Hello,

We grow vegetables by hand on a small farm and our backs are giving out. We need one solar powered weeding cart that carries two of us along a row, seated, working the same row from both sides. We want just the one, this year. Money is tight, so it should be a cheap machine that a small workshop can mend.

Our furrows are 1.3 m apart at their centres, with floors 300 mm wide, and nothing may run on the beds. Beds and clods stand up to 80 mm above the furrow floor. The crop is up to 650 mm wide and 700 mm high and must pass untouched. Each of us weighs up to 100 kg and keeps 15 kg of produce close by. The middle of the row must come within 650 mm of a rider's own midline, and that distance should change by at least 130 mm without tools.

Top speed is 3 km/h, with creeping below that. The soil is soft and nearly level, with short ramps of 1 in 10. The headland is 4.5 m wide, and we must turn round in it. We work two six-hour days a week and are moving for about a quarter of that. The field has no mains.

Either of us must be able to drive, and either must be able to stop it at once. People will haul themselves up on whatever hand control there is, so it must stand 250 N.

It lives outdoors in rain, mud and dust. To fit our lean-to and trailer it can be at most 2.1 m wide, 2.6 m long and 1.6 m high, and weigh no more than 320 kg empty.

Regards

The designer's answer:

**What the field asks for**

I estimate 280 kg for the cart at the heavy end. With two riders and their produce, 230 kg, that makes about 510 kg, or 5.0 kN. Soft soil resists with roughly a tenth of the weight, 500 N, and a 1 in 10 ramp adds another 500 N. Ruts can double any standing load, so I check structure at 2 g.

The crop rules out anything across the row below 700 mm. A through axle is therefore impossible, and the two sides can only join overhead.

**Two side frames joined by arches**

Each side carries a drive wheel, a seat and a caster in line in its furrow. The drive wheels track 1,304 mm, and the seats and casters are 1,316 mm apart. Double arches at the rear and front join the sides.

A single rear arch with each wheel overhung from one leg would save tube. About 390 kg stands on the drive wheels by my estimate, so I take 2 kN each. Overhung by 167 mm, that bends a 25.35 mm axle with 334 N m. At the bearing (section modulus 1,600 mm³) this gives 209 MPa standing and 418 MPa at 2 g, too much for plain C45. With a bearing on each side, 305 mm apart, the moment is 2,000 × 167 × 138 / 305 = 151 N m, or 109 and 218 MPa at the wheel's keyseat (1,390 mm³) from weight alone. So each wheel runs between an inner and an outer leg. The axle's fatigue life, with chain pull, torque and the keyseat's notch, has still to be worked out.

The frame is 25.4 mm square tube with a 3.175 mm wall. One rider, 1,150 N at 600 mm along a 1,670 mm span, gives 442 N m over two rails. With the seat at its stop, 95% of that can lie over one rail. A plain tube would see 420 N m / 1,720 mm³ = 244 MPa standing and 488 MPa at 2 g, past even S355. A 25 by 12 mm flat bar is therefore welded along the top of each rail, clear of the clods. At 2 g the two together see 840 N m / 3,330 mm³ = 252 MPa, the bare tube ahead of the bar no more, and the outer stub rail behind it 457 N m / 1,720 mm³ = 266 MPa. That is past S235, so tube and bar are S355.

The 11 mm bearing bolt holes cut 70 mm² out of the leg's 269 mm². A 25 by 6 mm flat bar welded to each leg's front makes that good.

**Driving and steering**

Two independent rear drives with free casters steer by speed difference. Steered front wheels would need a linkage over the crop. The cart spins about the middle of its axle line in a circle of about 3.65 m.

Wheelchair gearmotors suit a single cheap machine: 24 V, 350 W, 32:1, with a spring-applied brake. Their 4,200 rpm becomes 131 rpm at the output. Direct to a 560 mm wheel, that is 14 km/h with about 17 N m per side, only 124 N of push. A chain stage of 13 to 60 teeth brings 28 rpm and 3.0 km/h. At 68% efficiency each wheel gets 0.8 × 147.7 × 0.68 = 80 N m rated, and 200 N m at the current limit. Together they push 571 N rated and 1,429 N at peak, against 500 N on the level and 1,000 N on the ramp.

Peak chain pull is 200 / 0.091 = 2.2 kN, against a breaking load of 7.9 kN for size 35. It loads the gearbox's output bearing with 2.2 × 124 / 90 = 3.0 kN, under its static 6.55 kN. The pull acts outboard of the 5 mm motor bracket, so a flat rib ties the bracket to the front of the leg as well. Slots in the bracket tension the chain, and a steel case guards it.

**Batteries behind the axle**

Four 6 V, 225 Ah golf-cart batteries weigh 111 kg. Over the casters they would raise each caster's load from about 60 to about 125 kg, on narrow tyres in soft soil. Behind the axle they add grip, and the ramp then needs a friction of only 1,000 / 3,800 = 0.26. Each pair stands on straps in a braced rack, held by a chock frame and a bar bolted down on the case ribs.

Two 80 W panels make the roof and charge through a 24 V controller. Two working days with 1.5 h of motion at 36 A take 108 Ah. Seven days of four good sun hours at 4.6 A return 129 Ah before losses.

**Seats that shift beside a tyre**

The pan is about 180 mm above the ground. Each seat sits on an 8 mm plate cradle that slides 152 mm sideways on two flat rungs. Two acetal rollers 220 mm apart keep it square, and one wing nut clamps it.

The shell's back is about 30 mm from the drive tyre and too soft to lean on safely. The cradle's 80 mm spine is therefore bent up behind it as a stay. A 560 N push at its top gives 560 × 190 / 853 = 125 MPa.

**One control, three places**

Two joysticks would cost more and could disagree. One unit hangs on an arm that plugs into any of three sockets on the inner rear arch. A thumb screw in a milled flat holds it upright. The 250 N load acts 333 mm from the socket's mouth, giving 83 N m and 147 MPa in the 17.92 mm spigot at the mouth. The holder sees 153 MPa across its cable window. Both are S355.

Each rider has a stop button under the roof. Either one opens the main relay, and both brakes close.

**Making one**

For a single cart I avoid moulds and press tools. Straight tubes are sawn, arches are bent from one length each, plates are laser cut, and the frame is MIG welded and painted. Axles, hubs, spacers and sprockets are machined from bar, tube or plate. Wheels, casters, bearings, seats, gearmotors, controllers and panels are bought.

**Cables**

Battery and motor cables are tied along the inner rear arch and the roof bearers to a tray under the roof. A 125 A fuse sits in the link of each battery pair. The four plugs on the power module have different shapes, so none fits another's socket. The joystick cable hangs in a loop long enough for all three sockets.

**Assembly and service**

The frame is welded and painted first, then the casters go on. Each axle is built up complete with its wheel and bearings, brought in from the front and bolted to the legs. Gearmotors, chains, guards and seats follow, then electrics, panels, joystick and batteries. To take a wheel out, the seat, cradle, tyre guard (once drawn), chain guard, chain and gearmotor on that side come off first.

**Check against the brief**

- Riders: met against yield by calculation; fatigue at the welds must be worked out, and the frame tested. With a seat at its stop, 95% of the 115 kg lies over one rail. If the other rail gives no help, that is 252 MPa at 2 g in the rail and its flat bar and 266 MPa in the outer stub rail, within S355.
- Produce: not met yet. Nothing holds the 15 kg; each side frame needs a carrier within reach.
- Furrows: met. The 216 mm tyres and the seat rails stay within the 300 mm floor.
- Beds and clods: not met yet. There is 91 mm under the lowest tube end on unloaded tyres, and the 11 mm to spare can be lost as they flatten and sink in. The side frames must sit higher by whatever a loaded wheel is found to lose beyond that, and the seats rise with them.
- Crop width: met for 650 mm, with 734 mm between the seats at their innermost and 744 mm between the motors.
- Crop height: met for 700 mm, with over 800 mm under the joystick cable's loop, whichever socket is used.
- Reach: met, 582 of 650 mm at the inner stop. Adjustment: met, 152 mm for 130 mm.
- Speed: met, 3.0 km/h. Creeping by the speed knob is to be tested; if it surges, the drives need encoders.
- Ramp: to be tested. It needs more than rated torque, and the controller folds back a lasting overload, so only short climbs are possible. I must ask how long the ramps are and compare that with its overload time.
- Headland: met, 3.65 of 4.5 m.
- Solar working week: not shown; the margin is thin. Charging losses, dull days and shade in the lean-to must be worked out, and the panels enlarged if these take over 21 Ah.
- Either rider drives: met, with a socket on each side. Either stops: not shown. The buttons hang about 1,140 mm above the pans and up to 300 mm inboard; if a rider can't reach, they must come lower.
- Hand control at 250 N: met by calculation for the arm and holder; the bought joystick unit is to be tested.
- Width: met, 1,898 of 2,100 mm with both seats fully out. Length: met as drawn, 2,285 mm with the casters swung forward, which leaves 315 mm for the anti-tip wheels; their fit is still to be checked. Height: met, 1,400 of 1,600 mm.
- Mass: 267 kg estimated, perhaps 280 kg with the higher side frames, tyre guards, anti-tip wheels, produce carriers and post covers; to be weighed against the 320 kg.
- Rain, mud and dust: to be tested. The battery posts stand bare outside the roof and need covers.
- Price: not costed; it needs quotes and your budget. Mending: met, by welding the frame and swapping bought parts.

Some weak spots stay open. The motors and axle ends stand into the tunnel, at least 47 mm clear of the crop. I estimate that only a little over 11 mm remains between seat back and tyre under a hard lean, still to be tested. Each tyre needs a fixed guard to keep hands and clothing out, bolted on so that the wheel can still come out, and the seat may have to move forward for it. The guard's room for mud and the seat's place have to be worked out together. Nothing measures wheel speed, so the driver must hold the line. The empty cart should tip back only beyond about 14 degrees, which also needs a test. The motors alone can rear it up, since 2,750 × tan 14° = 686 N is enough. Each battery rack needs an anti-tip wheel behind it that clears the clods and lands between 6 and 8 degrees. A 1 in 10 ramp takes up 6 of the 14, and at its foot the wheel must not ground. Some 700 mm behind the axle one degree is only 12 mm of height, so the sinking of the tyres has to be measured before that height is set.

The model that follows has neither the higher side frames nor the tyre guards, anti-tip wheels, produce carriers and post covers yet. Please have nothing built from it until these five are settled.

design.py (build123d, millimetres) builds the pieces and their assembly, and ends with product, the parts list, where each made piece names the folder of its shop programs. Its other words: bodies: what moves as one, the first standing still; joins: how the copies of a body hold; joints: a tree, each at 0 in the pose drawn; stops: copies that meet at the end of a range; couples: gears, screws, belts and cables; rolls: how it runs on the floor; cables: drawn only; order: each copy with the way it comes from, and how far; show: about six seconds of the product at work; along: threaded on before the wire is fixed; bends: pressed aside as the other moves; carries: the load of its use; yearly: how many are made in a year; spec: the ratings, loads, sizes and flows of such a product; drives: what moves each axis; tools: tool points with their payload. Part 1 of 4:

FILE: design.py
"""Solar two-seat weeding cart: a welded tube frame that straddles the row, on two chain-driven rear wheels and two casters.

x points to the riders' right, y forward from the rear arches, z up. Of each pair, copy 1 is on the right.
"""

from math import acos, asin, atan2, cos, degrees, hypot, pi, radians, sin, sqrt, tan

from build123d import *


SIDES = (1, -1)
BOTH = (1, -1)
UP = (Align.CENTER, Align.CENTER, Align.MIN)
DOWN = (Align.CENTER, Align.CENTER, Align.MAX)
CLEAR = {5: 5.5, 6: 6.6, 8: 9, 10: 11}  # clearance holes
CLINCH_HOLE = 6.4  # for an M5 self-clinching nut
EDGE, FINE_EDGE = 0.8, 0.5  # lead-in chamfers

TUBE, WALL, TUBE_R = 25.4, 3.175, 4
HALF = TUBE / 2
BEND_R = 3 * TUBE
TUBE_PLUG_L, PLUG_RIBS, RIB_TIGHT, PLUG_TIGHT = 12, (0, 5, 10), 0.5, 0.08  # ribbed plugs, flush in the open tube ends
DOUBLER, DOUBLER_L = (25, 6), 225  # flat bar on the front of each rear leg, which makes good the section that the bearing bolts take

# Arches, on their centre lines
ROOF_Z, ARCH_GAP = 1357, 126
TUNNEL_Z = ROOF_Z - ARCH_GAP
OUTER_X, INNER_X, OUTER_TOP, INNER_TOP, REAR_SLOPE, FOOT_Z = 790, 485, 440, 340, 59, 141
FRONT_Y, SIDE_X, FRONT_TOP, FRONT_SLOPE = 1670, 658, 423, 56
FRONT_INNER_TOP = FRONT_TOP - ARCH_GAP * tan(radians(FRONT_SLOPE / 2))
RACK_X = (OUTER_X + INNER_X) / 2
REAR_TIE_X, FRONT_TIE_X, RUNG_Z = 297, 320, 663
REAR_STRUT_AT, FRONT_STRUT_AT = 140, 211  # down the inner shoulder, from its top corner
TIE_L = ARCH_GAP - TUBE
STRUT_L = (OUTER_TOP - INNER_TOP) * sin(radians(REAR_SLOPE)) + ARCH_GAP * cos(radians(REAR_SLOPE)) - TUBE
CROSS_L = OUTER_X - INNER_X - TUBE
BEARER_X, BEARER_L = 385, FRONT_Y - TUBE

# Side frames
RAIL_Z, RAIL_HALF, CROSS_Y, KNEE_Y, RISER_Z = 106, 85, 380, 1316, 412
STUB_FALL, STUB_L = 7.5, 388
STUB_Z = RAIL_Z + (CROSS_Y - HALF) * tan(radians(STUB_FALL))
DOUBLER_Z = STUB_Z + HALF / cos(radians(STUB_FALL))  # it stands on the stub rail
RAIL_L, RUNG_L = KNEE_Y - CROSS_Y - HALF, 2 * RAIL_HALF - TUBE
RISER_PITCH = degrees(atan2(RISER_Z - RAIL_Z, FRONT_Y - KNEE_Y))
RISER_LEAN = RAIL_HALF - ARCH_GAP / 2
FOOT_RUNG_Y = KNEE_Y - 18
RAIL_DOUBLER, RAIL_DOUBLER_L = (25, 12), 750  # flat bar on each seat rail, from the cross tube forward, so that one rail can carry a rider alone

# Battery racks
RACK_Z, RACK_L, BRACE_RUN = 629, 387, 60
STRAP_W, STRAP_T, STRAP_X = 40, 6, 90  # flat bars under the batteries
STRAP_L = RACK_L + 2 * TUBE

# Batteries: BCI group GC2
BATTERY, BATTERY_LID, BATTERY_RIBS = (254, 174, 218), (260, 180, 20), (30, 44, 58)
RIB_H, RIB_OUT = 5, 3
BATTERY_H = BATTERY[2] + BATTERY_LID[2]
BATTERY_Z = RACK_Z - HALF
CHOCK_T, CHOCK_FRONT, CHOCK_PLAY = 5, 6, 0.5  # a frame down in each rack, round the pair of cases
BATTERY_GAP, HOLD_DOWN, HOLD_DOWN_L = 14, 12.7, 230  # a square bar between the two cases, drawn down on their top ribs
PAIR_L = 2 * BATTERY[1] + BATTERY_GAP
PAIR_Y = -HALF - CHOCK_FRONT - CHOCK_PLAY - PAIR_L / 2
BATTERY_YS = [PAIR_Y + k * (BATTERY[1] + BATTERY_GAP) / 2 for k in BOTH]  # front, rear
HOLD_DOWN_Z = BATTERY_Z + BATTERY_RIBS[-1] + RIB_H
VENT_CAP, VENT_PITCH, VENT_D, VENT_H = (170, 42, 12), 62, 28, 6
FILLER_D, FILLER_DEPTH, POST_ROOT = 22, 10, 12  # the caps' plugs, and the posts' roots in the lid
EAR, EAR_X = (10, 34, 22), 116
POST_X, POST_Y, POST_D, POST_H, STUD_L = -97, 56, 24, 8, 16  # the plus post; minus lies opposite
LUG_T, LUG_D, LUG_L = 2, 16, 30
BATTERY_BARREL, CHARGE_BARREL = (5.5, 8.5), (3, 6)  # bore and outside of the crimps for 16 mm2 (DIN 46235) and for 4 mm2
FUSED_LUG_L, FUSED_LUG_D = 72, 14  # a fuse in the link of each pair

# Solar panels: 36 cells of 125 mm
PANEL, PANEL_YS, PANEL_WALL, PANEL_FLANGE, PANEL_LIP = (1200, 545, 30), (401, 956), 1.5, 28, 9
PANEL_Z = ROOF_Z + HALF
PANEL_BOLT_Y, RIVET_NUT_L = PANEL[1] / 2 - 15, 12
BACKSHEET_T, CELL_T, GLASS_T, PANEL_SEAL_T, PANEL_BED, GLASS_ROOM = 0.8, 0.4, 3.2, 1.4, 1, 2
LAMINATE_T = BACKSHEET_T + CELL_T + GLASS_T
LAMINATE_Z = PANEL[2] - PANEL_WALL - PANEL_BED - LAMINATE_T
CELL, CELL_PITCH, CELL_COUNT, CELL_CORNER = 125, 129, (9, 4), 10
JUNCTION, JUNCTION_Y, JUNCTION_POLE = (90, 70, 20), -190, 15

# Drive wheels: 22x8.50-12 turf tyres
TYRE_R, TYRE_WALL, TREAD_DEPTH, TREAD_COUNT, TREAD_SLOT, TREAD_GROOVE = 280, 8, 6, 38, 7, 3.5
BEAD_R, RIM_HALF, RIM_FLANGE_R, RIM_WELL_R, RIM_T, DISC_T = 152.4, 86, 167, 134, 2, 4
TYRE_SIDE = [(RIM_FLANGE_R + 1, RIM_HALF), (190, 102), (220, 108), (250, 102), (265, 88)]  # radius, half width: 8.50 inch across
TREAD_HALF = 90
TREAD_ROWS = ((-TREAD_HALF, -28, 28, TREAD_HALF), (-TREAD_HALF, -56, 0, 56, TREAD_HALF))  # the slots of two rows, laid like bricks

# Pillow blocks: UCP205-16
BLOCK_H, BLOCK_BOLTS, BLOCK_SLOT, BLOCK_FOOT, BLOCK_R, BLOCK_W = 36.5, 105, (19, 13), (140, 38, 15), 35, 22
INSERT_D, INSERT_SHORT, INSERT_LONG, INSERT_SCREW_AT = 34, 14.3, 19.8, 15

# Axles of 1 inch shafting, and hubs
AXLE_Y, AXLE_Z = HALF + DOUBLER[1] + BLOCK_H, TYRE_R
WHEEL_X = 652  # midway between the chain guard and the outer leg
BORE, AXLE_D, AXLE_X, AXLE_L = 25.4, 25.35, 405, 410
KEY, KEY_L, KEYSEAT_AT, KEYWAY_TO = 6.35, 44, 9.1, 15.6  # 1/4 inch key
PILOT_D, PILOT_H, FLANGE_D, FLANGE_T, BOSS_D, BOSS_L, HUB_PCD = 62, 4, 124, 12, 52, 33, 101.6  # four bolts on 4 inch
HUB_L = FLANGE_T + BOSS_L
HUB_SCREW_Z, HUB_SCREW_L, SHORT_SCREW_L, PILOT_PLAY = -32, 10, 5, 0.3
AXLE_WAY_IN = 32  # the slope on which a wheel passes between the rack and the cross tube
HUB_BOLTS = [(HUB_PCD / 2 * cos(radians(a)), HUB_PCD / 2 * sin(radians(a))) for a in range(45, 360, 90)]

# Chain drive: ANSI 35, between the tyre and the inner leg
PITCH, BUSH_D, CHAIN_INSIDE, LINK_T, LINK_H = 9.525, 5.08, 4.78, 1.25, 8.6
SMALL_TEETH, LARGE_TEETH, LINKS, SPROCKET_T = 13, 60, 90, 4
TOOTH_SEAT_R, TOOTH_TAPER = 2.65, (4, 1)  # ISO 606 teeth; both sides taper to the tip, so far along the radius and so deep
CHAIN_X = 516
PINION_BORE, PINION_KEY, PINION_KEY_L, PINION_KEYWAY_TO, PINION_HUB_D, PINION_HUB_L = 17, 6, 20, 11.3, 28, 20
WHEEL_HUB_X, SPROCKET_HUB_X = WHEEL_X - DISC_T / 2, CHAIN_X + SPROCKET_T / 2
KEY_XS = (SPROCKET_HUB_X + (HUB_L - PILOT_H) / 2, WHEEL_HUB_X - (HUB_L - PILOT_H) / 2)
SPACER_D, SPACER_BORE, SPACER_EDGE = 32, 26, 0.4  # tubes on the axle that hold both hubs between the two bearings
SPACERS = {  # from x, to x
    "Inner spacer": (INNER_X + INSERT_SHORT, SPROCKET_HUB_X - PILOT_H),
    "Middle spacer": (SPROCKET_HUB_X + HUB_L, WHEEL_HUB_X - HUB_L),
    "Outer spacer": (WHEEL_HUB_X + PILOT_H, OUTER_X - INSERT_SHORT),
}


def pitch_radius(teeth):
    return PITCH / 2 / sin(pi / teeth)


def tip_radius(teeth):
    return PITCH / 2 * (0.6 + 1 / tan(pi / teeth))


def chain_centres():
    """The distance of the two sprockets at which the chain closes."""
    step, centres = pitch_radius(LARGE_TEETH) - pitch_radius(SMALL_TEETH), LINKS * PITCH / 3
    for _ in range(20):
        wrapped = (LARGE_TEETH + SMALL_TEETH) / 2 + (LARGE_TEETH - SMALL_TEETH) * asin(step / centres) / pi
        centres = hypot((LINKS - wrapped) * PITCH / 2, step)
    return centres


CENTRES, CHAIN_LEAN = chain_centres(), 7
MOTOR_X = 460  # the gearbox's mounting face
MOTOR_Y, MOTOR_Z = AXLE_Y + CENTRES * sin(radians(CHAIN_LEAN)), AXLE_Z + CENTRES * cos(radians(CHAIN_LEAN))

# Chain guards: a case in two halves on the inner leg, round the line of centres
GUARD_X, GUARD_T, GUARD_GAP, GUARD_SCREW_ZS = INNER_X + HALF, 1.5, 3, (200, 305)
BAND_T, BAND_W, BAND_RS, BAND_CORNERS = 2, 26, (105, 37), (95, 20)  # round the large and the small sprocket
BAND_EAR, BAND_EAR_R, BAND_EAR_HOLE = 22, 4, 14
BAND_TAPER = degrees(asin((BAND_RS[0] - BAND_RS[1]) / CENTRES))
GUARD_HOLE_D, GUARD_DRAIN, GUARD_OILER = 10, (-98, -24), (70, -74)  # at its lowest point, and beside the chain's front run
BAND_HOLE_XS = (-BAND_RS[0] - BAND_EAR_HOLE, CENTRES + BAND_RS[1] + BAND_EAR_HOLE)

# Gearmotor, from its output axis on the mounting face: worm 16:1 and spur pair 2:1
WORM_RATIO, SPUR_RATIO, MOTOR_RPM = 16, 2, 4200
GEAR_R, PINION_R, WORM_WHEEL_R, WORM_WHEEL_W, WORM_R, MESH_GAP = 40, 20, 24, 14, 9, 0.3
LAY_Y, LAY_Z, WORM_DEPTH = 36, -48, 45
WORM_Z = LAY_Z - WORM_WHEEL_R - WORM_R
CASE_DEPTH, CASE_FLOOR, COVER_T, CASE_WALL, CASE_R = 64, 14, 12, 6, 50
CASE_REAR, CASE_FRONT, CASE_BOTTOM = -30, 74, -108
NOSE_D, NOSE_L, OUTPUT_BEARING = 59, 33, "6204"  # the nose carries the output bearing through the bracket, up to the sprocket's hub
CASE_LUGS, CASE_LUG_R, CASE_LUG_T = [(-42, -95), (64, 30), (30, -122)], 11, 12
COVER_SCREWS = [(-42, 12), (18, 42), (62, -18), (66, -100), (-22, -100)]
SHELL_R, SHELL_T, SHELL_Y, SHELL_L, BELL_T, BELL_L, BRAKE_L = 43, 5.5, 82, 90, 4, 26, 26
ARMATURE_R, ARMATURE_L, COMMUTATOR_R, BRUSH = 30, 60, 15, 10
BELL_END = SHELL_L + BELL_L
GLAND_AT, GLAND_H = SHELL_L + 12, 12
LEVER_L, LEVER_SWING, LEVER_PIN_R = 85, 60, 5
SEAL_W, SEAL_LIP, OUTPUT_SEAL_D, BRAKE_GAP, BRAKE_LEAD_R = 4, 0.6, 35, 4.3, 35
BEARINGS = {"6204": (20, 47, 14), "6001": (12, 28, 8)}  # bore, outside, width
ABUTMENT, ABUTMENT_T, END_PLAY = 2, 1, 0.1  # shoulders at the 6001s, which take the thrust of worm and wheel both ways
OUTPUT_BEARING_AT = NOSE_L - SEAL_W - BEARINGS[OUTPUT_BEARING][2]

# Motor bracket
PLATE_T, BRACKET_BEND_R, BRACKET_FLANGE_X, BRACKET_ZS = 5, 6, 493, (352, 530)
BRACKET_FRONT, BRACKET_LOW, BRACKET_TOP = 166, 383, 578  # behind the gearbox
BRACKET_WEB = [(24, BRACKET_ZS[0]), (40, BRACKET_LOW), (BRACKET_FRONT, BRACKET_LOW), (BRACKET_FRONT, BRACKET_TOP), (45, BRACKET_TOP), (10, BRACKET_ZS[1])]  # y, z
TENSION, NOSE_WINDOW = 12, NOSE_D + 2  # slots to tension the chain
BRACKET_RIB_L = 130  # a length of the doublers' bar ties the web to the front of the leg
BRACKET_RIB_X, BRACKET_RIB_Z = MOTOR_X + PLATE_T + DOUBLER[0] / 2, BRACKET_ZS[1] - BRACKET_RIB_L

# Casters: 10 inch pneumatic, from the top of the plate
CASTER_Z, CASTER_R, CASTER_HALF, TRAIL = 302, 130, 40, 60
CASTER_PLATE, CASTER_BOLTS = (100, 114, 5), (70, 84)
CASTER_MOUNT = (ARCH_GAP, CASTER_PLATE[1], 8)
FRONT_FOOT_Z = CASTER_Z + CASTER_MOUNT[2]
FORK_TOP, FORK_T, FORK_HALF, RACE_R, BALL_D, KINGPIN_D = -20, 4, 48, 30, 6, 16
CASTER_RIM_R, CASTER_HUB_HALF = 58, 32
CASTER_DROP = CASTER_Z - CASTER_R

# Seats. Rows run from the top of the back to the front edge: y, z, half width, dish, turned-down rim
SEAT_Y, SEAT_TRAVEL, SEAT_T = 598, 152, 5
SEAT_ROWS = [
    (-316, 432, 80, 6, 6), (-308, 416, 116, 12, 10), (-290, 370, 138, 20, 14), (-259, 280, 160, 36, 18), (-230, 188, 180, 58, 22),
    (-201, 110, 196, 76, 28), (-158, 56, 206, 76, 36), (-88, 33, 212, 66, 40), (0, 32, 215, 56, 38), (92, 40, 213, 42, 32),
    (172, 51, 204, 24, 24), (212, 54, 176, 12, 14), (230, 52, 128, 5, 8),
]

# Seat slides: a cradle on two flat rungs, led by two guides at the rear and clamped under the seat's front edge
SEAT_BOSS_X, SEAT_BOSS_Y, SEAT_BOSS_D, SEAT_SINK_D, SEAT_SCREW_L, SEAT_THREAD_L = 108, 80, 26, 13.5, 20, 14
SEAT_RUNG, SEAT_RUNG_L, GUIDE_RUNG_L = (40, 8), 2 * RAIL_HALF + TUBE, 270
GUIDE_X, GUIDE_Y, CLAMP_Y = 110, -112, 180  # from the seat's middle
GUIDE_D, GUIDE_BORE, GUIDE_FLANGE_D, GUIDE_FLANGE_T, GUIDE_L, GUIDE_PLAY = 14, 10.2, 22, 3.5, 11.9, 0.3
SHOULDER_D, SHOULDER_L, SHOULDER_THREAD_L = 10, 12, 13  # ISO 7379
CRADLE_T, CRADLE_REAR, CRADLE_FRONT_W, CRADLE_SIDE_W, CRADLE_CORNER = 8, (406, 48), 36, 28, 8
CRADLE_Z = RAIL_Z + HALF + RAIL_DOUBLER[1] + SEAT_RUNG[1]
SEAT_Z = CRADLE_Z + CRADLE_T

# The cradle's spine is bent up behind the seat as a stay, which the shell leans on clear of the tyre. Sizes of its top face
STAY_W, STAY_Y, STAY_L, STAY_ANGLE, STAY_BEND_R = 80, -181.5, 190, 74, 16
STAY_SETBACK = STAY_BEND_R * tan(radians(STAY_ANGLE / 2))
STAY_BEND_Y, STAY_STRAIGHT = STAY_Y + STAY_SETBACK, STAY_L - STAY_SETBACK

# Joystick on its arm. The spigot has a flat for the thumb screw of each of the three sockets, so the stick stands upright in all
SOCKET_L, SOCKET_SCREW_AT, ARM_D, ARM_L = 50, 38, 20, 268
SOCKET_BORE, SPIGOT_D = 18, 17.92
FLAT_AT, FLAT_L, FLAT_TURNS = 7.9, 12, (-REAR_SLOPE, 0, REAR_SLOPE)
HOLDER_T, HOLDER_W, HOLDER_TOP, HOLDER_DROP, HOLDER_L = 5, 64, 15, 46, 135  # from the arm's axis
HOLDER_SCREWS, HOLDER_CORNER, HOLDER_BEND_R, JOY_CABLE_Z, JOY_GLAND_D = (50, 115), 8, 10, 20, 12
HOLDER_WINDOW, HOLDER_WINDOW_Z = 20, 26  # the bus plug passes through it
JOY, JOY_TUB_H, JOY_WALL, JOY_GAP, JOY_STICK_Y = (76, 196, 52), 36, 3, 7, 122
STICK_PIVOT_Z, STICK_L, STICK_TILT, BOOT_D, BOOT_H = 46, 78, 18, 50, 34

# A stop button above each rider, on a tab outside the roof bearer; its hole is that of IEC 60947-5-1
STOP_Y, STOP_Z, STOP_OUT, STOP_TAB_W, STOP_HOLE = 590, ROOF_Z - 8, 36, 50, 22.5
STOP_D, STOP_THREAD_L, STOP_L, STOP_LEAD_Z, STOP_NUT = 22, 14, 30, 24, (27, 6)

# Tray under the roof, ahead of the joystick's middle place, and what hangs on it
TRAY_T, TRAY_W, TRAY_LIP, TRAY_Y, TRAY_Z = 2, 190, 20, 835, ROOF_Z - 9
TRAY_L = 2 * BEARER_X - TUBE
HUNG = {  # x and y from the tray's middle, distance of its two screws
    "Power module": (0, 15, 164), "Charge controller": (-220, 47, 146), "Breaker": (200, -35, 84),
    "Negative post": (-150, -67, 44), "Panel fuse": (-235, -63, 36), "Charge fuse": (300, 40, 36),
}
TRAY_HOLES = [(x + k * span / 2, y) for x, y, span in HUNG.values() for k in BOTH]
FOOT_T = 5  # the screw feet of all these
MODULE, MODULE_WALL, BOARD_T, BOARD_Z = (148, 110, 42), 2.5, 1.6, 10
PLUG_L, PLUG_DEPTH, PLUG_PLAY, PLUG_BEVEL = 30, 14, 0.1, 4
SOCKETS_ON_MODULE = {  # x, width, height, and the side of the bevelled corner (0: round, with a flat). No plug enters another's socket
    "Right motor plug": (-51, 26, 16, -1), "Bus plug": (-21, 18, 16, 0), "Battery plug": (13, 34, 14, 1), "Left motor plug": (51, 26, 16, 1),
}
LATCH_W, LATCH_T, LATCH_L, LATCH_GAP, BARB_H, BARB_YS = 6, 1.5, 24, 1.2, 0.7, (-2, -7)
PLUG_Z = BOARD_Z + BOARD_T + 11
CHARGER, TERMINAL_XS, TERMINAL_Z = (128, 76, 32), (-45, -15, 15, 45), 17
BREAKER, BREAKER_STUD_X, NEGATIVE_POST, FUSE = (66, 48, 26), 18, (26, 30, 20), (20, 50, 22)

# Cables: diameters, and their lanes on the front of the inner rear arch
BATTERY_CABLE, MOTOR_CABLE, BUS_CABLE, SOLAR_CABLE, STOP_CABLE, THIN_CABLE = 8, 10, 7, 5.5, 5, 2.5
LANE_Y, LANE_X = HALF + BATTERY_CABLE / 2 + 0.3, BATTERY_CABLE / 2 + 0.2
LANE_INSIDE, LANE_AHEAD = HALF + MOTOR_CABLE / 2 + 0.3, LANE_Y + (BATTERY_CABLE + MOTOR_CABLE) / 2
TIE_W, TIE_T, TIE_Z, TIE_AT, TOP_TIE_XS, BEARER_TIE_YS = 4.8, 1.2, 958, 190, (-70, 40, 200), (280, 470)
STACKED_BUNDLE, FLAT_BUNDLE = [(7, 32), (-7, 32), (-HALF, HALF)], [(9, 22), (-9, 22), (-24, 5), (-24, -5)]


# ---------------------------------------------------------------- the welded frame


def tube_section():
    with BuildSketch() as section:
        RectangleRounded(TUBE, TUBE, TUBE_R)
        RectangleRounded(TUBE - 2 * WALL, TUBE - 2 * WALL, TUBE_R - WALL, mode=Mode.SUBTRACT)
    return section.sketch


def cut_plane(at, mitre, bevel):
    """A saw cut through the x axis, turned about z by the mitre and about y by the bevel."""
    return Plane(origin=(at, 0, 0), z_dir=(1, -tan(radians(mitre)), -tan(radians(bevel))))


def tube(length, start=(0, 0), end=(0, 0), holes=()):
    """Frame tube along x from 0. start, end: mitre and bevel. holes: x and diameter, drilled through along z."""
    with BuildPart() as piece:
        extrude(Plane.YZ.offset(-2 * TUBE) * tube_section(), length + 4 * TUBE)
        split(bisect_by=cut_plane(0, *start), keep=Keep.TOP)
        split(bisect_by=cut_plane(length, *end), keep=Keep.BOTTOM)
        for x, d in holes:
            with Locations((x, 0, 0)):
                Hole(d / 2)
    return piece.part


def flat_bar(section, length, holes):
    """Flat or square bar along x from 0. holes: x and diameter, drilled through along z."""
    with BuildPart() as piece:
        with BuildSketch(Plane.YZ):
            Rectangle(*section)
        extrude(amount=length)
        for x, d in holes:
            with Locations((x, 0, 0)):
                Hole(d / 2)
    return piece.part


def elbow_z(leg_x, top_x, top_z, slope):
    return top_z - (leg_x - top_x) * tan(radians(slope))


def arch(leg_x, top_x, top_z, slope, foot_z, bolt_zs=(), screw_zs=()):
    """A hoop in the x-z plane: upright legs, sloping shoulders, a flat top. In both legs, bolts go fore and aft and screws across."""
    right = [(leg_x, foot_z), (leg_x, elbow_z(leg_x, top_x, top_z, slope)), (top_x, top_z)]
    with BuildPart() as piece:
        with BuildLine(Plane.XZ) as path:
            FilletPolyline(*right, *[(-x, z) for x, z in reversed(right)], radius=BEND_R)
        sweep(Pos(leg_x, 0, foot_z) * tube_section(), path.wire())
        for z in bolt_zs:
            with Locations(Plane.XZ), Locations(*[(s * leg_x, z) for s in SIDES]):
                Hole(CLEAR[10] / 2)
        for z in screw_zs:
            with Locations(Plane.YZ), Locations((0, z)):
                Hole(CLEAR[5] / 2)
    return piece.part


BLOCK_BOLT_ZS = [AXLE_Z + k * BLOCK_BOLTS / 2 for k in BOTH]
REAR_OUTER = (OUTER_X, OUTER_TOP, ROOF_Z, REAR_SLOPE, FOOT_Z, BLOCK_BOLT_ZS)
REAR_INNER = (INNER_X, INNER_TOP, TUNNEL_Z, REAR_SLOPE, FOOT_Z, BLOCK_BOLT_ZS, GUARD_SCREW_ZS)
FRONT_OUTER = (SIDE_X + ARCH_GAP / 2, FRONT_TOP, ROOF_Z, FRONT_SLOPE, FRONT_FOOT_Z)
FRONT_INNER = (SIDE_X - ARCH_GAP / 2, FRONT_INNER_TOP, TUNNEL_Z, FRONT_SLOPE, FRONT_FOOT_Z)
PANEL_BOLT_YS = [y + k * PANEL_BOLT_Y for y in PANEL_YS for k in BOTH]


def riser_frame(lean):
    """Where a riser lies, from the knee: it climbs to the front leg and leans toward +x (1) or -x (-1)."""
    way = Vector(lean * RISER_LEAN, FRONT_Y - KNEE_Y, RISER_Z - RAIL_Z)
    return Plane(x_dir=way, origin=(0, 0, 0), z_dir=way.cross(Vector(0, 0, 1).cross(way)))


def riser_cuts(lean):
    """Its length and compound cuts: on the rail's mitre below, flat on the leg above."""
    frame, half_turn = riser_frame(lean), radians(RISER_PITCH / 2)
    normals = [frame.to_local_coords(Vector(n)) for n in ((0, cos(half_turn), sin(half_turn)), (0, 1, 0))]
    start, end = [(degrees(atan2(-n.Y, n.X)), degrees(atan2(-n.Z, n.X))) for n in normals]
    return dict(length=(FRONT_Y - HALF - KNEE_Y) / frame.x_dir.Y, start=start, end=end)


SAWN = {  # the cutting list
    "Arch tie": dict(length=TIE_L),
    "Rear strut": dict(length=STRUT_L),
    "Roof bearer": dict(length=BEARER_L, holes=[(y - HALF, CLEAR[6]) for y in PANEL_BOLT_YS]),
    "Cross tube": dict(length=CROSS_L),
    "Stub rail": dict(length=STUB_L, start=(0, -STUB_FALL)),
    "Seat rail": dict(length=RAIL_L, end=(0, -RISER_PITCH / 2)),
    "Right hand riser": riser_cuts(1),
    "Left hand riser": riser_cuts(-1),
    "Foot rung": dict(length=RUNG_L),
    "Rack side": dict(length=RACK_L),
    "Rack end": dict(length=CROSS_L + 2 * TUBE),
    "Rack brace": dict(length=BRACE_RUN * sqrt(2), start=(0, 45), end=(0, -45)),
}
BARS = {  # the cutting list of solid bar; holes of 6 and 8 are tapped
    "Rack strap": dict(section=(STRAP_W, STRAP_T), length=STRAP_L, holes=[(HALF - PAIR_Y, CLEAR[6])]),
    "Leg doubler": dict(section=DOUBLER, length=DOUBLER_L, holes=[(z - DOUBLER_Z, CLEAR[10]) for z in BLOCK_BOLT_ZS]),
    "Bracket rib": dict(section=DOUBLER, length=BRACKET_RIB_L, holes=[]),
    "Rail doubler": dict(section=RAIL_DOUBLER, length=RAIL_DOUBLER_L, holes=[]),
    "Seat rung": dict(section=SEAT_RUNG, length=SEAT_RUNG_L, holes=[(SEAT_RUNG_L / 2, 8)]),
    "Guide rung": dict(section=SEAT_RUNG, length=GUIDE_RUNG_L, holes=[(GUIDE_RUNG_L / 2 + s * GUIDE_X, 8) for s in SIDES]),
    "Hold-down bar": dict(section=(HOLD_DOWN, HOLD_DOWN), length=HOLD_DOWN_L, holes=[(HOLD_DOWN_L / 2 + s * STRAP_X, 6) for s in SIDES]),
}


def make_rear_outer_arch():
    return arch(*REAR_OUTER)


def make_rear_inner_arch():
    return arch(*REAR_INNER)


def make_front_outer_arch():
    return arch(*FRONT_OUTER)


def make_front_inner_arch():
    return arch(*FRONT_INNER)


def make_arch_tie():
    return tube(**SAWN["Arch tie"])


def make_rear_strut():
    return tube(**SAWN["Rear strut"])


def make_roof_bearer():
    return tube(**SAWN["Roof bearer"])


def make_cross_tube():
    return tube(**SAWN["Cross tube"])


def make_stub_rail():
    return tube(**SAWN["Stub rail"])


def make_seat_rail():
    return tube(**SAWN["Seat rail"])


def make_right_hand_riser():
    return tube(**SAWN["Right hand riser"])


def make_left_hand_riser():
    return tube(**SAWN["Left hand riser"])


def make_foot_rung():
    return tube(**SAWN["Foot rung"])


def make_seat_rung():
    return flat_bar(**BARS["Seat rung"])


def make_guide_rung():
    return flat_bar(**BARS["Guide rung"])


def make_rack_side():
    return tube(**SAWN["Rack side"])


def make_rack_end():
    return tube(**SAWN["Rack end"])


def make_rack_brace():
    return tube(**SAWN["Rack brace"])


def make_rack_strap():
    return flat_bar(**BARS["Rack strap"])


def make_rack_chock():
    """Fills the rack round a pair of batteries, which stand about its origin."""
    with BuildPart() as piece:
        with BuildSketch():
            with Locations((0, -HALF - RACK_L / 2 - PAIR_Y)):
                RectangleRounded(CROSS_L, RACK_L, 5)
            RectangleRounded(BATTERY[0] + 2 * CHOCK_PLAY, PAIR_L + 2 * CHOCK_PLAY, 3, mode=Mode.SUBTRACT)
        extrude(amount=CHOCK_T)
    return piece.part


def make_hold_down_bar():
    return flat_bar(**BARS["Hold-down bar"])


def make_leg_doubler():
    return flat_bar(**BARS["Leg doubler"])


def make_rail_doubler():
    return flat_bar(**BARS["Rail doubler"])


def make_stop_tab():
    """Its square end, on x = 0, is welded to the roof bearer."""
    with BuildPart() as piece:
        with BuildSketch():
            Rectangle(STOP_OUT, STOP_TAB_W, align=(Align.MIN, Align.CENTER))
            with Locations((STOP_OUT, 0)):
                Circle(STOP_TAB_W / 2)
                Circle(STOP_HOLE / 2, mode=Mode.SUBTRACT)
        extrude(amount=PLATE_T)
    return piece.part


def make_joystick_socket():
    """A stub of square bar, reamed for the arm's spigot, with a hole under the thumb screw's weld nut."""
    with BuildPart() as piece:
        Box(SOCKET_L, TUBE, TUBE, align=(Align.MIN, Align.CENTER, Align.CENTER))
        with Locations(Plane.YZ.offset(SOCKET_L)):
            CounterSinkHole(SOCKET_BORE / 2, SOCKET_BORE / 2 + FINE_EDGE, counter_sink_angle=90)
        with Locations((SOCKET_SCREW_AT, 0, HALF)):
            Cylinder(CLEAR[8] / 2, HALF, align=DOWN, mode=Mode.SUBTRACT)
    return piece.part


def angle_section(leg_x, leg_y, thickness, radius):
    """Sheet with one square bend: the outer corner at the origin, the legs along +x and +y."""
    with BuildSketch() as section:
        Polygon((0, 0), (leg_x, 0), (leg_x, thickness), (thickness, thickness), (thickness, leg_y), (0, leg_y), align=None)
        fillet(section.vertices().sort_by_distance((0, 0, 0))[0], radius + thickness)
        fillet(section.vertices().sort_by_distance((thickness, thickness, 0))[0], radius)
    return section.sketch


BRACKET_Y = -HALF - PLATE_T  # the outside of its flange, behind the leg


def bracket_web(rear_y):
    """The motor bracket's web in y and z, forward of rear_y: a window for the gearbox's nose and three slots."""
    with BuildSketch() as web:
        Polygon((rear_y, BRACKET_ZS[0]), *BRACKET_WEB, (rear_y, BRACKET_ZS[1]), align=None)
        fillet(web.vertices().filter_by(lambda v: v.X > rear_y), 12)
        with Locations((MOTOR_Y, MOTOR_Z)):
            SlotCenterToCenter(TENSION, NOSE_WINDOW, rotation=90, mode=Mode.SUBTRACT)
            with Locations(*CASE_LUGS):
                SlotCenterToCenter(TENSION, CLEAR[8], rotation=90, mode=Mode.SUBTRACT)
    return web.sketch


def make_right_motor_bracket():
    """Its flange lies on the back of the inner leg; x = 0 is the face for the gearbox."""
    flange = BRACKET_FLANGE_X - MOTOR_X
    with BuildPart() as piece:
        extrude(Pos(0, BRACKET_Y, BRACKET_ZS[0]) * angle_section(flange, BRACKET_FRONT - BRACKET_Y, PLATE_T, BRACKET_BEND_R), BRACKET_TOP - BRACKET_ZS[0])
        extrude(Plane.YZ * bracket_web(BRACKET_Y), flange, mode=Mode.INTERSECT)
    return piece.part


def make_left_motor_bracket():
    return mirror(make_right_motor_bracket(), Plane.YZ)


def make_bracket_rib():
    return flat_bar(**BARS["Bracket rib"])


def make_caster_mount():
    with BuildPart() as piece:
        with BuildSketch():
            RectangleRounded(*CASTER_MOUNT[:2], 12)
            with GridLocations(*CASTER_BOLTS, 2, 2):
                Circle(CLEAR[8] / 2, mode=Mode.SUBTRACT)
        extrude(amount=CASTER_MOUNT[2])
    return piece.part


def make_tray():
    """A shallow channel between the roof bearers; the electrics hang beneath it."""
    with BuildPart() as piece:
        with BuildSketch(Plane.YZ) as section:
            Rectangle(TRAY_W, TRAY_LIP, align=(Align.CENTER, Align.MIN))
            fillet(section.vertices().group_by(Axis.Y)[0], 2 * TRAY_T)
            with Locations((0, TRAY_T)):
                RectangleRounded(TRAY_W - 2 * TRAY_T, 2 * TRAY_LIP, TRAY_T, align=(Align.CENTER, Align.MIN), mode=Mode.SUBTRACT)
        extrude(amount=TRAY_L / 2, both=True)
        with Locations(*TRAY_HOLES):
            Hole(CLINCH_HOLE / 2)
    return piece.part


# ---------------------------------------------------------------- the drive and its guards, the seat slides and the joystick arm


def make_axle():
    """Along z from its inner end, with two closed keyseats facing +x."""
    with BuildPart() as piece:
        Cylinder(AXLE_D / 2, AXLE_L, align=UP)
        chamfer(piece.edges().filter_by(GeomType.CIRCLE), EDGE)
        with BuildSketch(Plane.YZ.offset(KEYSEAT_AT)):
            with Locations(*[(0, x - AXLE_X) for x in KEY_XS]):
                SlotOverall(KEY_L, KEY, rotation=90)
        extrude(amount=AXLE_D, mode=Mode.SUBTRACT)
    return piece.part


def spacer(start, end):
    with BuildPart() as piece:
        with BuildSketch():
            Circle(SPACER_D / 2)
            Circle(SPACER_BORE / 2, mode=Mode.SUBTRACT)
        extrude(amount=end - start)
        chamfer(piece.edges().filter_by(GeomType.CIRCLE).group_by(SortBy.RADIUS)[-1], SPACER_EDGE)
    return piece.part


def make_inner_spacer():
    return spacer(*SPACERS["Inner spacer"])


def make_middle_spacer():
    return spacer(*SPACERS["Middle spacer"])


def make_outer_spacer():
    return spacer(*SPACERS["Outer spacer"])


HUB_PROFILE = [  # radius, z: from the pilot's end round to the boss's
    (PILOT_D / 2 - EDGE, PILOT_H), (PILOT_D / 2, PILOT_H - EDGE), (PILOT_D / 2, 0), (FLANGE_D / 2 - EDGE, 0), (FLANGE_D / 2, -EDGE),
    (FLANGE_D / 2, EDGE - FLANGE_T), (FLANGE_D / 2 - EDGE, -FLANGE_T), (BOSS_D / 2, -FLANGE_T), (BOSS_D / 2, EDGE - HUB_L), (BOSS_D / 2 - EDGE, -HUB_L),
]


def bore_profile(d, low, high):
    """A bore with a lead-in at each end, from low to high."""
    return [(d / 2 + EDGE, low), (d / 2, low + EDGE), (d / 2, high - EDGE), (d / 2 + EDGE, high)]


def make_hub():
    """Carries a wheel or a large sprocket on z = 0. Keyed, with one set screw on the key and one on the axle."""
    with BuildPart() as piece:
        with BuildSketch(Plane.XZ):
            Polygon(*HUB_PROFILE, *bore_profile(BORE, -HUB_L, PILOT_H), align=None)
        revolve(axis=Axis.Z)
        Box(KEYWAY_TO, KEY, 3 * HUB_L, align=(Align.MIN, Align.CENTER, Align.CENTER), mode=Mode.SUBTRACT)
        with Locations(*HUB_BOLTS):
            Hole(5)  # M10
        with Locations(Plane(origin=(0, 0, HUB_SCREW_Z), z_dir=(1, 0, 0)), Plane(origin=(0, 0, HUB_SCREW_Z), z_dir=(0, 1, 0))):
            Cylinder(3, BOSS_D, align=UP, mode=Mode.SUBTRACT)  # M6
    return piece.part


def flank_radius(teeth):
    """Within the ISO 606 limits for both sprockets."""
    return round(0.15 * BUSH_D * (teeth + 2))


def tooth_gap(teeth):
    """Half of the ISO 606 gap on the +x axis: where the seat meets the flank, where the flank meets the tip circle, and the flank's centre.
    The seat wraps the bush by 130 - 90 / teeth degrees."""
    half_wrap, flank, tip_r = radians(65 - 45 / teeth), flank_radius(teeth), tip_radius(teeth)
    seat, way = Vector(pitch_radius(teeth), 0), Vector(-cos(half_wrap), sin(half_wrap))
    centre = seat + way * (TOOTH_SEAT_R + flank)
    tip = atan2(centre.Y, centre.X) - acos((centre.length**2 + tip_r**2 - flank**2) / (2 * centre.length * tip_r))
    return seat + way * TOOTH_SEAT_R, Vector(cos(tip), sin(tip)) * tip_r, centre


def toothed_plate(teeth):
    """A disc on z = 0 that tapers to its rim, less the tooth gaps."""
    root, tip, _ = tooth_gap(teeth)
    other_root, other_tip = (Vector(p.X, -p.Y) for p in (root, tip))
    rim, (run, drop) = tip_radius(teeth), TOOTH_TAPER
    with BuildSketch() as gap:
        with BuildLine():
            RadiusArc(other_tip, other_root, -flank_radius(teeth))
            ThreePointArc(other_root, (pitch_radius(teeth) - TOOTH_SEAT_R, 0), root)
            RadiusArc(root, tip, -flank_radius(teeth))
            Polyline(tip, tip + Vector(PITCH / 2, 0), other_tip + Vector(PITCH / 2, 0), other_tip)
        make_face()
    with BuildPart() as plate:
        with BuildSketch(Plane.XZ):
            Polygon((0, 0), (rim - run, 0), (rim, drop), (rim, SPROCKET_T - drop), (rim - run, SPROCKET_T), (0, SPROCKET_T), align=None)
        revolve(axis=Axis.Z)
        with BuildSketch(), PolarLocations(0, teeth):
            add(gap.sketch)
        extrude(amount=SPROCKET_T, mode=Mode.SUBTRACT)
    return plate.part


def make_large_sprocket():
    with BuildPart() as piece:
        add(toothed_plate(LARGE_TEETH))
        Hole((PILOT_D + PILOT_PLAY) / 2)
        with Locations(*HUB_BOLTS):
            Hole(CLEAR[10] / 2)
    return piece.part


def make_small_sprocket():
    """The teeth stand on z = 0 and the hub below them, with a keyway toward +x and a set screw toward +y."""
    with BuildPart() as piece:
        add(toothed_plate(SMALL_TEETH))
        Cylinder(PINION_HUB_D / 2, PINION_HUB_L, align=DOWN)
        chamfer(piece.edges().group_by(Axis.Z)[0], EDGE)
        with BuildSketch(Plane.XZ):
            Polygon(*bore_profile(PINION_BORE, -PINION_HUB_L, SPROCKET_T), (0, SPROCKET_T), (0, -PINION_HUB_L), align=None)
        revolve(axis=Axis.Z, mode=Mode.SUBTRACT)
        Box(PINION_KEYWAY_TO, PINION_KEY, 3 * PINION_HUB_L, align=(Align.MIN, Align.CENTER, Align.CENTER), mode=Mode.SUBTRACT)
        with Locations(Plane(origin=(0, 0, -PINION_HUB_L / 2), z_dir=(0, 1, 0))):
            Cylinder(2.5, PINION_HUB_D, align=UP, mode=Mode.SUBTRACT)  # M5
    return piece.part


def band_corners(grow, edge):
    """One half of the guard, from the large sprocket at the origin to the small one on +x. It starts and ends on y = edge."""
    large, small = (r + grow for r in BAND_RS)
    return [(-large, edge), (-large, large * tan(radians(45 + BAND_TAPER / 2))), (CENTRES + small, small * tan(radians(45 - BAND_TAPER / 2))), (CENTRES + small, edge)]


BAND_PATH = [(-BAND_RS[0] - BAND_EAR, BAND_T / 2), *band_corners(0, BAND_T / 2), (CENTRES + BAND_RS[1] + BAND_EAR, BAND_T / 2)]
BAND_BENDS = [BAND_EAR_R, *BAND_CORNERS, BAND_EAR_R]
UPRIGHT = Rot(0, 0, CHAIN_LEAN)  # in a guard's plates: x up, y to the rear
GUARD_SCREWS = [(UPRIGHT * Pos(z - AXLE_Z, AXLE_Y)).position for z in GUARD_SCREW_ZS]


def make_guard_band():
    """A strip round half of the chain, with an ear at each end for the other half."""
    with BuildPart() as piece:
        with BuildLine() as path:
            FilletPolyline(*BAND_PATH, radius=BAND_BENDS)
        with BuildSketch(Plane.YZ.offset(BAND_PATH[0][0])), Locations((BAND_T / 2, 0)):
            Rectangle(BAND_T, BAND_W)
        sweep(path=path.wire())
        for x in BAND_HOLE_XS:
            with Locations(Plane.XZ), Locations((x, 0)):
                Hole(CLEAR[5] / 2)
    return piece.part


def guard_half():
    with BuildSketch() as half:
        Polygon(*band_corners(BAND_T / 2, 0)[::-1], align=None)
        for end, radius in zip((0, -1), BAND_CORNERS):
            fillet(half.vertices().filter_by(lambda v: v.Y > 1).sort_by(Axis.X)[end], radius + BAND_T / 2)
    return half.sketch


def make_guard_outer_plate():
    with BuildPart() as piece:
        with BuildSketch():
            add(guard_half())
            Circle(FLANGE_D / 2 + GUARD_GAP, mode=Mode.SUBTRACT)
        extrude(amount=GUARD_T / 2, both=True)
    return piece.part


def make_guard_rear_plate():
    """Lies on the leg, notched round the pillow block's foot."""
    with BuildPart() as piece:
        with BuildSketch():
            add(guard_half())
            with Locations(UPRIGHT):
                Rectangle(BLOCK_FOOT[0] + 2 * GUARD_GAP, 2 * BLOCK_H + GUARD_GAP, mode=Mode.SUBTRACT)
            with Locations((CENTRES, 0)):
                SlotCenterToCenter(TENSION, PINION_HUB_D + 2 * GUARD_GAP, mode=Mode.SUBTRACT)
            with Locations(*GUARD_SCREWS):
                Circle(CLINCH_HOLE / 2, mode=Mode.SUBTRACT)
        extrude(amount=GUARD_T / 2, both=True)
    return piece.part


def make_guard_front_plate():
    """Two tongues fill the rear plate's notch, up to the pillow block's foot. One hole drains the case; at the other the chain is oiled and tried for slack."""
    with BuildPart() as piece:
        with BuildSketch():
            add(mirror(guard_half(), Plane.XZ, mode=Mode.PRIVATE))
            with Locations(UPRIGHT):
                Rectangle(BLOCK_FOOT[0], 2 * (BLOCK_H - BLOCK_FOOT[2] - GUARD_GAP))
                with Locations((0, BLOCK_H / 2)):
                    SlotCenterToCenter(BLOCK_H, INSERT_D + 2 * GUARD_GAP, rotation=90, mode=Mode.SUBTRACT)
            with Locations(GUARD_DRAIN, GUARD_OILER):
                Circle(GUARD_HOLE_D / 2, mode=Mode.SUBTRACT)
            with Locations((CENTRES, 0)):
                SlotCenterToCenter(TENSION, PINION_HUB_D + 2 * GUARD_GAP, mode=Mode.SUBTRACT)
        extrude(amount=GUARD_T / 2, both=True)
    return piece.part


SEAT_BOSSES = [(s * SEAT_BOSS_X, k * SEAT_BOSS_Y) for k in BOTH for s in SIDES]


def cradle_plate(spine_end):
    """The ends of its two rear slots stop on the guides; the clamp bolt stands free in the front one. The spine runs back to y = spine_end."""
    span, middle = CLAMP_Y - GUIDE_Y, (CLAMP_Y + GUIDE_Y) / 2
    with BuildSketch() as plate:
        with Locations((0, GUIDE_Y)):
            Rectangle(*CRADLE_REAR)
        with Locations((0, CLAMP_Y)):
            Rectangle(2 * SEAT_BOSS_X + CRADLE_SIDE_W, CRADLE_FRONT_W)
            Rectangle(STAY_W, CLAMP_Y - spine_end, align=(Align.CENTER, Align.MAX))
        with Locations((0, middle)), GridLocations(2 * SEAT_BOSS_X, 0, 2, 1):
            Rectangle(CRADLE_SIDE_W, span)
        fillet(plate.vertices(), CRADLE_CORNER)
        with Locations((0, GUIDE_Y)), GridLocations(2 * GUIDE_X, 0, 2, 1):
            SlotOverall(SEAT_TRAVEL + GUIDE_D, GUIDE_D + GUIDE_PLAY, mode=Mode.SUBTRACT)
        with Locations((0, CLAMP_Y)):
            SlotCenterToCenter(SEAT_TRAVEL, CLEAR[10], mode=Mode.SUBTRACT)
    return plate.sketch


def make_seat_cradle():
    """Screwed under the seat, heads flush, with the stay bent up along the seat's back."""
    bend_start = Plane.XZ.offset(-STAY_BEND_Y)
    with BuildPart() as piece:
        extrude(cradle_plate(STAY_Y - STAY_L), CRADLE_T)
        split(bisect_by=bend_start, keep=Keep.BOTTOM)
        revolve(piece.faces().sort_by(Axis.Y)[0], Axis((0, STAY_BEND_Y, CRADLE_T + STAY_BEND_R), (-1, 0, 0)), STAY_ANGLE)
        stay = Axis((0, 0, 0), (0, -cos(radians(STAY_ANGLE)), sin(radians(STAY_ANGLE))))
        extrude(piece.faces().sort_by(stay)[-1], STAY_STRAIGHT, dir=stay.direction)
        fillet(piece.faces().sort_by(stay)[-1].edges().sort_by(SortBy.LENGTH)[:2], CRADLE_CORNER)
        with Locations(Plane.XY.reverse()), Locations(*SEAT_BOSSES):
            CounterSinkHole(CLEAR[6] / 2, SEAT_SINK_D / 2, counter_sink_angle=90)
    return piece.part


def make_seat_guide():
    """An acetal roller in the cradle's slot; its flange keeps the cradle down."""
    with BuildPart() as piece:
        Cylinder(GUIDE_D / 2, GUIDE_L, align=UP)
        chamfer(piece.edges().group_by(Axis.Z)[0], FINE_EDGE)
        with Locations((0, 0, GUIDE_L)):
            Cylinder(GUIDE_FLANGE_D / 2, GUIDE_FLANGE_T, align=DOWN)
        Hole(GUIDE_BORE / 2)
    return piece.part


def make_joystick_arm():
    """Along z from its spigot's end, with +x up. The shoulder stops on the socket; the thumb screw in a flat keeps it from rolling or pulling out."""
    with BuildPart() as piece:
        Cylinder(SPIGOT_D / 2, SOCKET_L, align=UP)
        chamfer(piece.edges().group_by(Axis.Z)[0], FINE_EDGE)
        with Locations((0, 0, SOCKET_L)):
            Cylinder(ARM_D / 2, ARM_L - SOCKET_L, align=UP)
        with Locations(*[Rot(0, 0, turn) * Pos(FLAT_AT, 0, SOCKET_SCREW_AT) for turn in FLAT_TURNS]):
            Box(ARM_D, ARM_D, FLAT_L, align=(Align.MIN, Align.CENTER, Align.CENTER), mode=Mode.SUBTRACT)
    return piece.part


def make_joystick_holder():
    """An angle on the arm's end: the outer corner on the x axis, the shelf toward +y, the back up."""
    with BuildPart() as piece:
        extrude(Plane.YZ * angle_section(HOLDER_L, HOLDER_T + HOLDER_DROP + HOLDER_TOP, HOLDER_T, HOLDER_BEND_R), HOLDER_W / 2, both=True)
        fillet(piece.edges().filter_by(Axis.Z).group_by(Axis.Y)[-1] + piece.edges().filter_by(Axis.Y).group_by(Axis.Z)[-1], HOLDER_CORNER)
        with Locations(*[(0, y) for y in HOLDER_SCREWS]):
            Hole(CLEAR[5] / 2)
        with Locations(Plane.XZ), Locations((0, HOLDER_WINDOW_Z)):
            Hole(HOLDER_WINDOW / 2)
    return piece.part


# ---------------------------------------------------------------- standard parts

HEXAGONS = {5: 8, 6: 10, 8: 13, 10: 16}  # across flats


def turned(*profile):
    """A solid of revolution about z, from (radius, z) corners."""
    with BuildPart() as piece:
        with BuildSketch(Plane.XZ):
            Polygon(*profile, align=None)
        revolve(axis=Axis.Z)
    return piece.part


def ring(bore, outside, height):
    return turned((bore / 2, 0), (outside / 2, 0), (outside / 2, height), (bore / 2, height))


def hexagon(flats):
    with BuildSketch() as section:
        RegularPolygon(flats / 2, 6, major_radius=False)
    return section.sketch


def shank(d, length):
    return turned((0, 0), (d / 2, 0), (d / 2, d / 10 - length), (0.4 * d, -length), (0, -length))


def make_hex_bolt(d, length):
    with BuildPart() as piece:
        extrude(hexagon(HEXAGONS[d]), {6: 4, 8: 5.3, 10: 6.4}[d])
        add(shank(d, length))
    return piece.part


def make_cap_screw(d, length):
    head, socket = {5: (8.5, 4), 8: (13, 6)}[d]
    with BuildPart() as piece:
        Cylinder(head / 2, d, align=UP)
        add(shank(d, length))
        extrude(Pos(0, 0, d) * hexagon(socket), -0.55 * d, mode=Mode.SUBTRACT)
    return piece.part


def make_seat_screw():
    with BuildPart() as piece:
        Cone(3, 6.72, 3.72, align=DOWN)
        add(shank(6, SEAT_SCREW_L))
        extrude(hexagon(4), -2.6, mode=Mode.SUBTRACT)
    return piece.part


def make_set_screw(d, length):
    with BuildPart() as piece:
        add(shank(d, length))
        extrude(hexagon(d / 2), -0.4 * length, mode=Mode.SUBTRACT)
    return piece.part


def make_nut(d):
    """With a nylon insert."""
    body, overall = {5: (4.7, 6.2), 8: (6.8, 9.2), 10: (8.4, 11.4)}[d]
    with BuildPart() as piece:
        extrude(hexagon(HEXAGONS[d]), body)
        Cylinder(0.46 * HEXAGONS[d], overall, align=UP)
        Hole(d / 2)
    return piece.part


WASHERS = {6: (6.4, 12, 1.6), 8: (8.4, 16, 1.6), 10: (10.5, 20, 2)}
CLAMP_WASHER = (8.4, 24, 2)  # ISO 7093


def make_washer(d):
    return ring(*WASHERS[d])


def make_wave_washer():
    return ring(*WASHERS[8][:2], WAVE_T)


def make_wing_nut():
    with BuildPart() as piece:
        Cone(8, 6.4, 10.4, align=UP)
        with BuildSketch(Plane.XZ):
            Polygon((5, 3), (7.5, 3.7), (20, 18.4), (13.6, 20.8), (5, 10.4), align=None)
            mirror(about=Plane.YZ)
        extrude(amount=1.6, both=True)
        Hole(4)
    return piece.part


THUMB_L, WAVE_T, WELD_NUT_H = 16, 0.5, 6.5


def make_shoulder_screw():
    """Its shoulder stands on z = 0."""
    with BuildPart() as piece:
        add(shank(8, SHOULDER_THREAD_L))
        Cylinder(SHOULDER_D / 2, SHOULDER_L, align=UP)
        with Locations((0, 0, SHOULDER_L)):
            Cylinder(8, 7, align=UP)
        extrude(Pos(0, 0, SHOULDER_L + 7) * hexagon(5), -4, mode=Mode.SUBTRACT)
    return piece.part


def make_thumb_screw():
    with BuildPart() as piece:
        Cylinder(15, 6, align=UP)
        with PolarLocations(15.4, 24):
            Cylinder(1, 6, align=UP, mode=Mode.SUBTRACT)
        add(shank(8, THUMB_L))
    return piece.part


def make_weld_nut():
    with BuildPart() as piece:
        extrude(hexagon(14), WELD_NUT_H)
        Hole(4)
    return piece.part


def make_clinch_nut():
    return turned((2.5, -0.9), (CLINCH_HOLE / 2, -0.9), (CLINCH_HOLE / 2, 0), (4.35, 0), (4.35, 2), (2.5, 2))


def make_tube_plug():
    """A thin cup whose three ribs bend over in the tube; its face lies on z = 0."""
    rib = TUBE - 2 * WALL + RIB_TIGHT
    with BuildPart() as piece:
        Box(rib - 4, rib - 4, TUBE_PLUG_L, align=DOWN)
        with BuildSketch(*[Plane.XY.offset(-z) for z in PLUG_RIBS]):
            RectangleRounded(rib, rib, TUBE_R - WALL + RIB_TIGHT / 2)
        extrude(amount=-0.8)
        with Locations((0, 0, -1.6)):
            Box(rib - 6.4, rib - 6.4, TUBE_PLUG_L, align=DOWN, mode=Mode.SUBTRACT)
    return piece.part


def make_key(size, length):
    """Round-ended, along z, standing on x = 0."""
    with BuildPart() as piece:
        with BuildSketch(Plane.YZ):
            SlotOverall(length, size, rotation=90)
        extrude(amount=size)
    return piece.part


def ball_track(size):
    """A bearing's shoulder radius, and the radii of its ball circle and of its balls."""
    bore, outside, _ = BEARINGS[size]
    return bore / 2 + 0.16 * (outside - bore), (bore + outside) / 4, 0.14 * (outside - bore)

def make_bearing_inner(size):
    (bore, _, width), (shoulder_r, track, ball) = BEARINGS[size], ball_track(size)
    with BuildPart() as piece:
        add(ring(bore, 2 * shoulder_r, width))
        with Locations((0, 0, width / 2)):
            Torus(track, ball + 0.03, mode=Mode.SUBTRACT)
    return piece.part


def make_bearing_outer(size):
    """The outer ring with its two seals, and the balls drawn as one ring."""
    (_, outside, width), (shoulder_r, track, ball) = BEARINGS[size], ball_track(size)
    land, lip = 2 * track - shoulder_r, shoulder_r + 0.05
    half = [(land, width / 2 - 1), (lip, width / 2 - 1), (lip, width / 2 - 0.3), (land, width / 2 - 0.3), (land, width / 2), (outside / 2, width / 2)]
    with BuildPart() as piece:
        with Locations((0, 0, width / 2)):
            add(turned(*half, *[(r, -z) for r, z in reversed(half)]))
            Torus(track, ball)
    return piece.part


def make_pillow_block():
    """The shaft along z, the foot toward -y."""
    with BuildPart() as piece:
        with BuildSketch(Plane.XZ.offset(BLOCK_H)):
            RectangleRounded(*BLOCK_FOOT[:2], 8)
            with GridLocations(BLOCK_BOLTS, 0, 2, 1):
                SlotOverall(*BLOCK_SLOT, mode=Mode.SUBTRACT)
        extrude(amount=-BLOCK_FOOT[2])
        with BuildSketch():
            Circle(BLOCK_R)
            Rectangle(2 * BLOCK_R, BLOCK_H, align=(Align.CENTER, Align.MAX))
        extrude(amount=BLOCK_W / 2, both=True)
        with Locations(Plane.ZX.offset(BLOCK_R - 1)):
            Cylinder(3, 11, align=UP)  # grease nipple
        with Locations((0, 0, BLOCK_W / 2), (0, 0, -BLOCK_W / 2)):
            Cylinder(BLOCK_R - 9, 4, mode=Mode.SUBTRACT)  # the seals lie back
        Hole(INSERT_D / 2 + 0.05)
    return piece.part


def make_bearing_insert():
    """The pillow block's inner ring, with a set screw toward +x on its long side. Its balls and second set screw are left off"""
    with BuildPart() as piece:
        with Locations((0, 0, -INSERT_SHORT)):
            add(ring(BORE, INSERT_D, INSERT_SHORT + INSERT_LONG))
        with Locations(Plane(origin=(0, 0, INSERT_SCREW_AT), z_dir=(1, 0, 0))):
            Cylinder(3, INSERT_D, align=UP, mode=Mode.SUBTRACT)
    return piece.part


def chain_bushes():
    """The centre of each bush, with the large sprocket at the origin and the small one on +x. The first lies on -x."""
    large, small = pitch_radius(LARGE_TEETH), pitch_radius(SMALL_TEETH)
    leave = acos((large - small) / CENTRES)
    on_large, straight = (pi - leave) * LARGE_TEETH / (2 * pi), CENTRES * sin(leave) / PITCH
    half = []
    for k in range(LINKS // 2 + 1):
        if k <= on_large:
            turn = pi - 2 * pi * k / LARGE_TEETH
            half.append(Vector(cos(turn), sin(turn)) * large)
        elif k <= on_large + straight:
            half.append(Vector(cos(leave), sin(leave)) * large + Vector(sin(leave), -cos(leave)) * (k - on_large) * PITCH)
        else:
            turn = 2 * pi * (LINKS // 2 - k) / SMALL_TEETH
            half.append(Vector(CENTRES, 0) + Vector(cos(turn), sin(turn)) * small)
    return half + [Vector(p.X, -p.Y) for p in half[-2:0:-1]]


def make_chain():
    bushes = chain_bushes()
    links = [Location((a + b) / 2, (0, 0, degrees(atan2((b - a).Y, (b - a).X)))) for a, b in zip(bushes, bushes[1:] + bushes[:1])]
    with BuildPart() as piece:
        for plates, inside in ((links[::2], CHAIN_INSIDE / 2), (links[1::2], CHAIN_INSIDE / 2 + LINK_T + 0.1)):
            with BuildSketch(Plane.XY.offset(inside), Plane.XY.offset(-inside - LINK_T)):
                with Locations(*plates):
                    SlotCenterToCenter(PITCH, LINK_H)
            extrude(amount=LINK_T)
        with Locations(*bushes):
            Cylinder(BUSH_D / 2, CHAIN_INSIDE + 4 * LINK_T + 1.4)
    return piece.part


# ---------------------------------------------------------------- wheels and casters


def crown_radius(z):
    """The carcass under the tread, z from the tyre's middle."""
    shoulder_r, shoulder_z = TYRE_SIDE[-1]
    return TYRE_R - TREAD_DEPTH - (TYRE_R - TREAD_DEPTH - shoulder_r) * (z / shoulder_z) ** 2


def tyre_section(wall):
    side = [(r - wall * (r > TYRE_SIDE[2][0]), z - wall) for r, z in TYRE_SIDE]
    with BuildSketch() as section:
        with BuildLine():
            for k in BOTH:
                Spline(*[(r, k * z) for r, z in side])
            ThreePointArc(side[-1], (crown_radius(0) - wall, 0), (side[-1][0], -side[-1][1]))
            Polyline(side[0], (BEAD_R, side[0][1]), (BEAD_R, -side[0][1]), (side[0][0], -side[0][1]))
        make_face()
    return section.sketch


def tread_block(low, high):
    """One block between two slots; those at the edge run over the shoulder."""
    inner, outer = sorted((low + TREAD_SLOT / 2, high - TREAD_SLOT / 2), key=abs)
    across = (inner, (inner + outer) / 2, outer)
    top, foot = ([(crown_radius(z) + rise, z) for z in across] for rise in (TREAD_DEPTH, -2))
    k, (side_r, side_z), (shoulder_r, _) = outer / abs(outer), *TYRE_SIDE[-2:]
    lug = [(shoulder_r, k * (side_z - 1)), (side_r - 8, k * (side_z + 5)), (side_r - 8, k * (side_z - 1))] if TREAD_HALF in (-low, high) else []
    with BuildPart() as block:
        with BuildSketch(Plane.XZ):
            with BuildLine():
                ThreePointArc(*top)
                Polyline(top[-1], *lug, *foot[::-1], top[0])
            make_face()
        revolve(axis=Axis.Z, revolution_arc=180 / TREAD_COUNT - degrees(TREAD_GROOVE / TYRE_R))
    return block.part


def make_tyre():
    blocks = [Rot(0, 0, (k + 0.1) * 180 / TREAD_COUNT) * tread_block(low, high) for k, row in enumerate(TREAD_ROWS) for low, high in zip(row, row[1:])]
    with BuildPart() as piece:
        revolve(Plane.XZ * (tyre_section(0) - tyre_section(TYRE_WALL)), Axis.Z)
        with PolarLocations(0, TREAD_COUNT):
            add(blocks)
    return piece.part


def make_rim():
    """A pressed drop-centre rim with a flat disc and a valve; +z is the outside."""
    outside = [(RIM_WELL_R, 32), (BEAD_R - 6, 46), (BEAD_R - 6, 58), (BEAD_R, 63), (BEAD_R, RIM_HALF), (RIM_FLANGE_R, RIM_HALF), (RIM_FLANGE_R, RIM_HALF + 5)]
    inside = [(r - RIM_T, z + RIM_T) for r, z in outside[:-1]] + [(RIM_FLANGE_R - RIM_T, RIM_HALF + 5)]
    half = outside + inside[::-1] + [(RIM_WELL_R - RIM_T, DISC_T / 2), ((PILOT_D + PILOT_PLAY) / 2, DISC_T / 2)]
    with BuildPart() as piece:
        add(turned(*half, *[(r, -z) for r, z in reversed(half)]))
        with Locations(*HUB_BOLTS):
            Hole(CLEAR[10] / 2)
        with Locations(Plane(origin=(RIM_WELL_R + 6, 0, 40), z_dir=(-1, 0, 1))):
            Cylinder(4, 32, align=UP)
    return piece.part
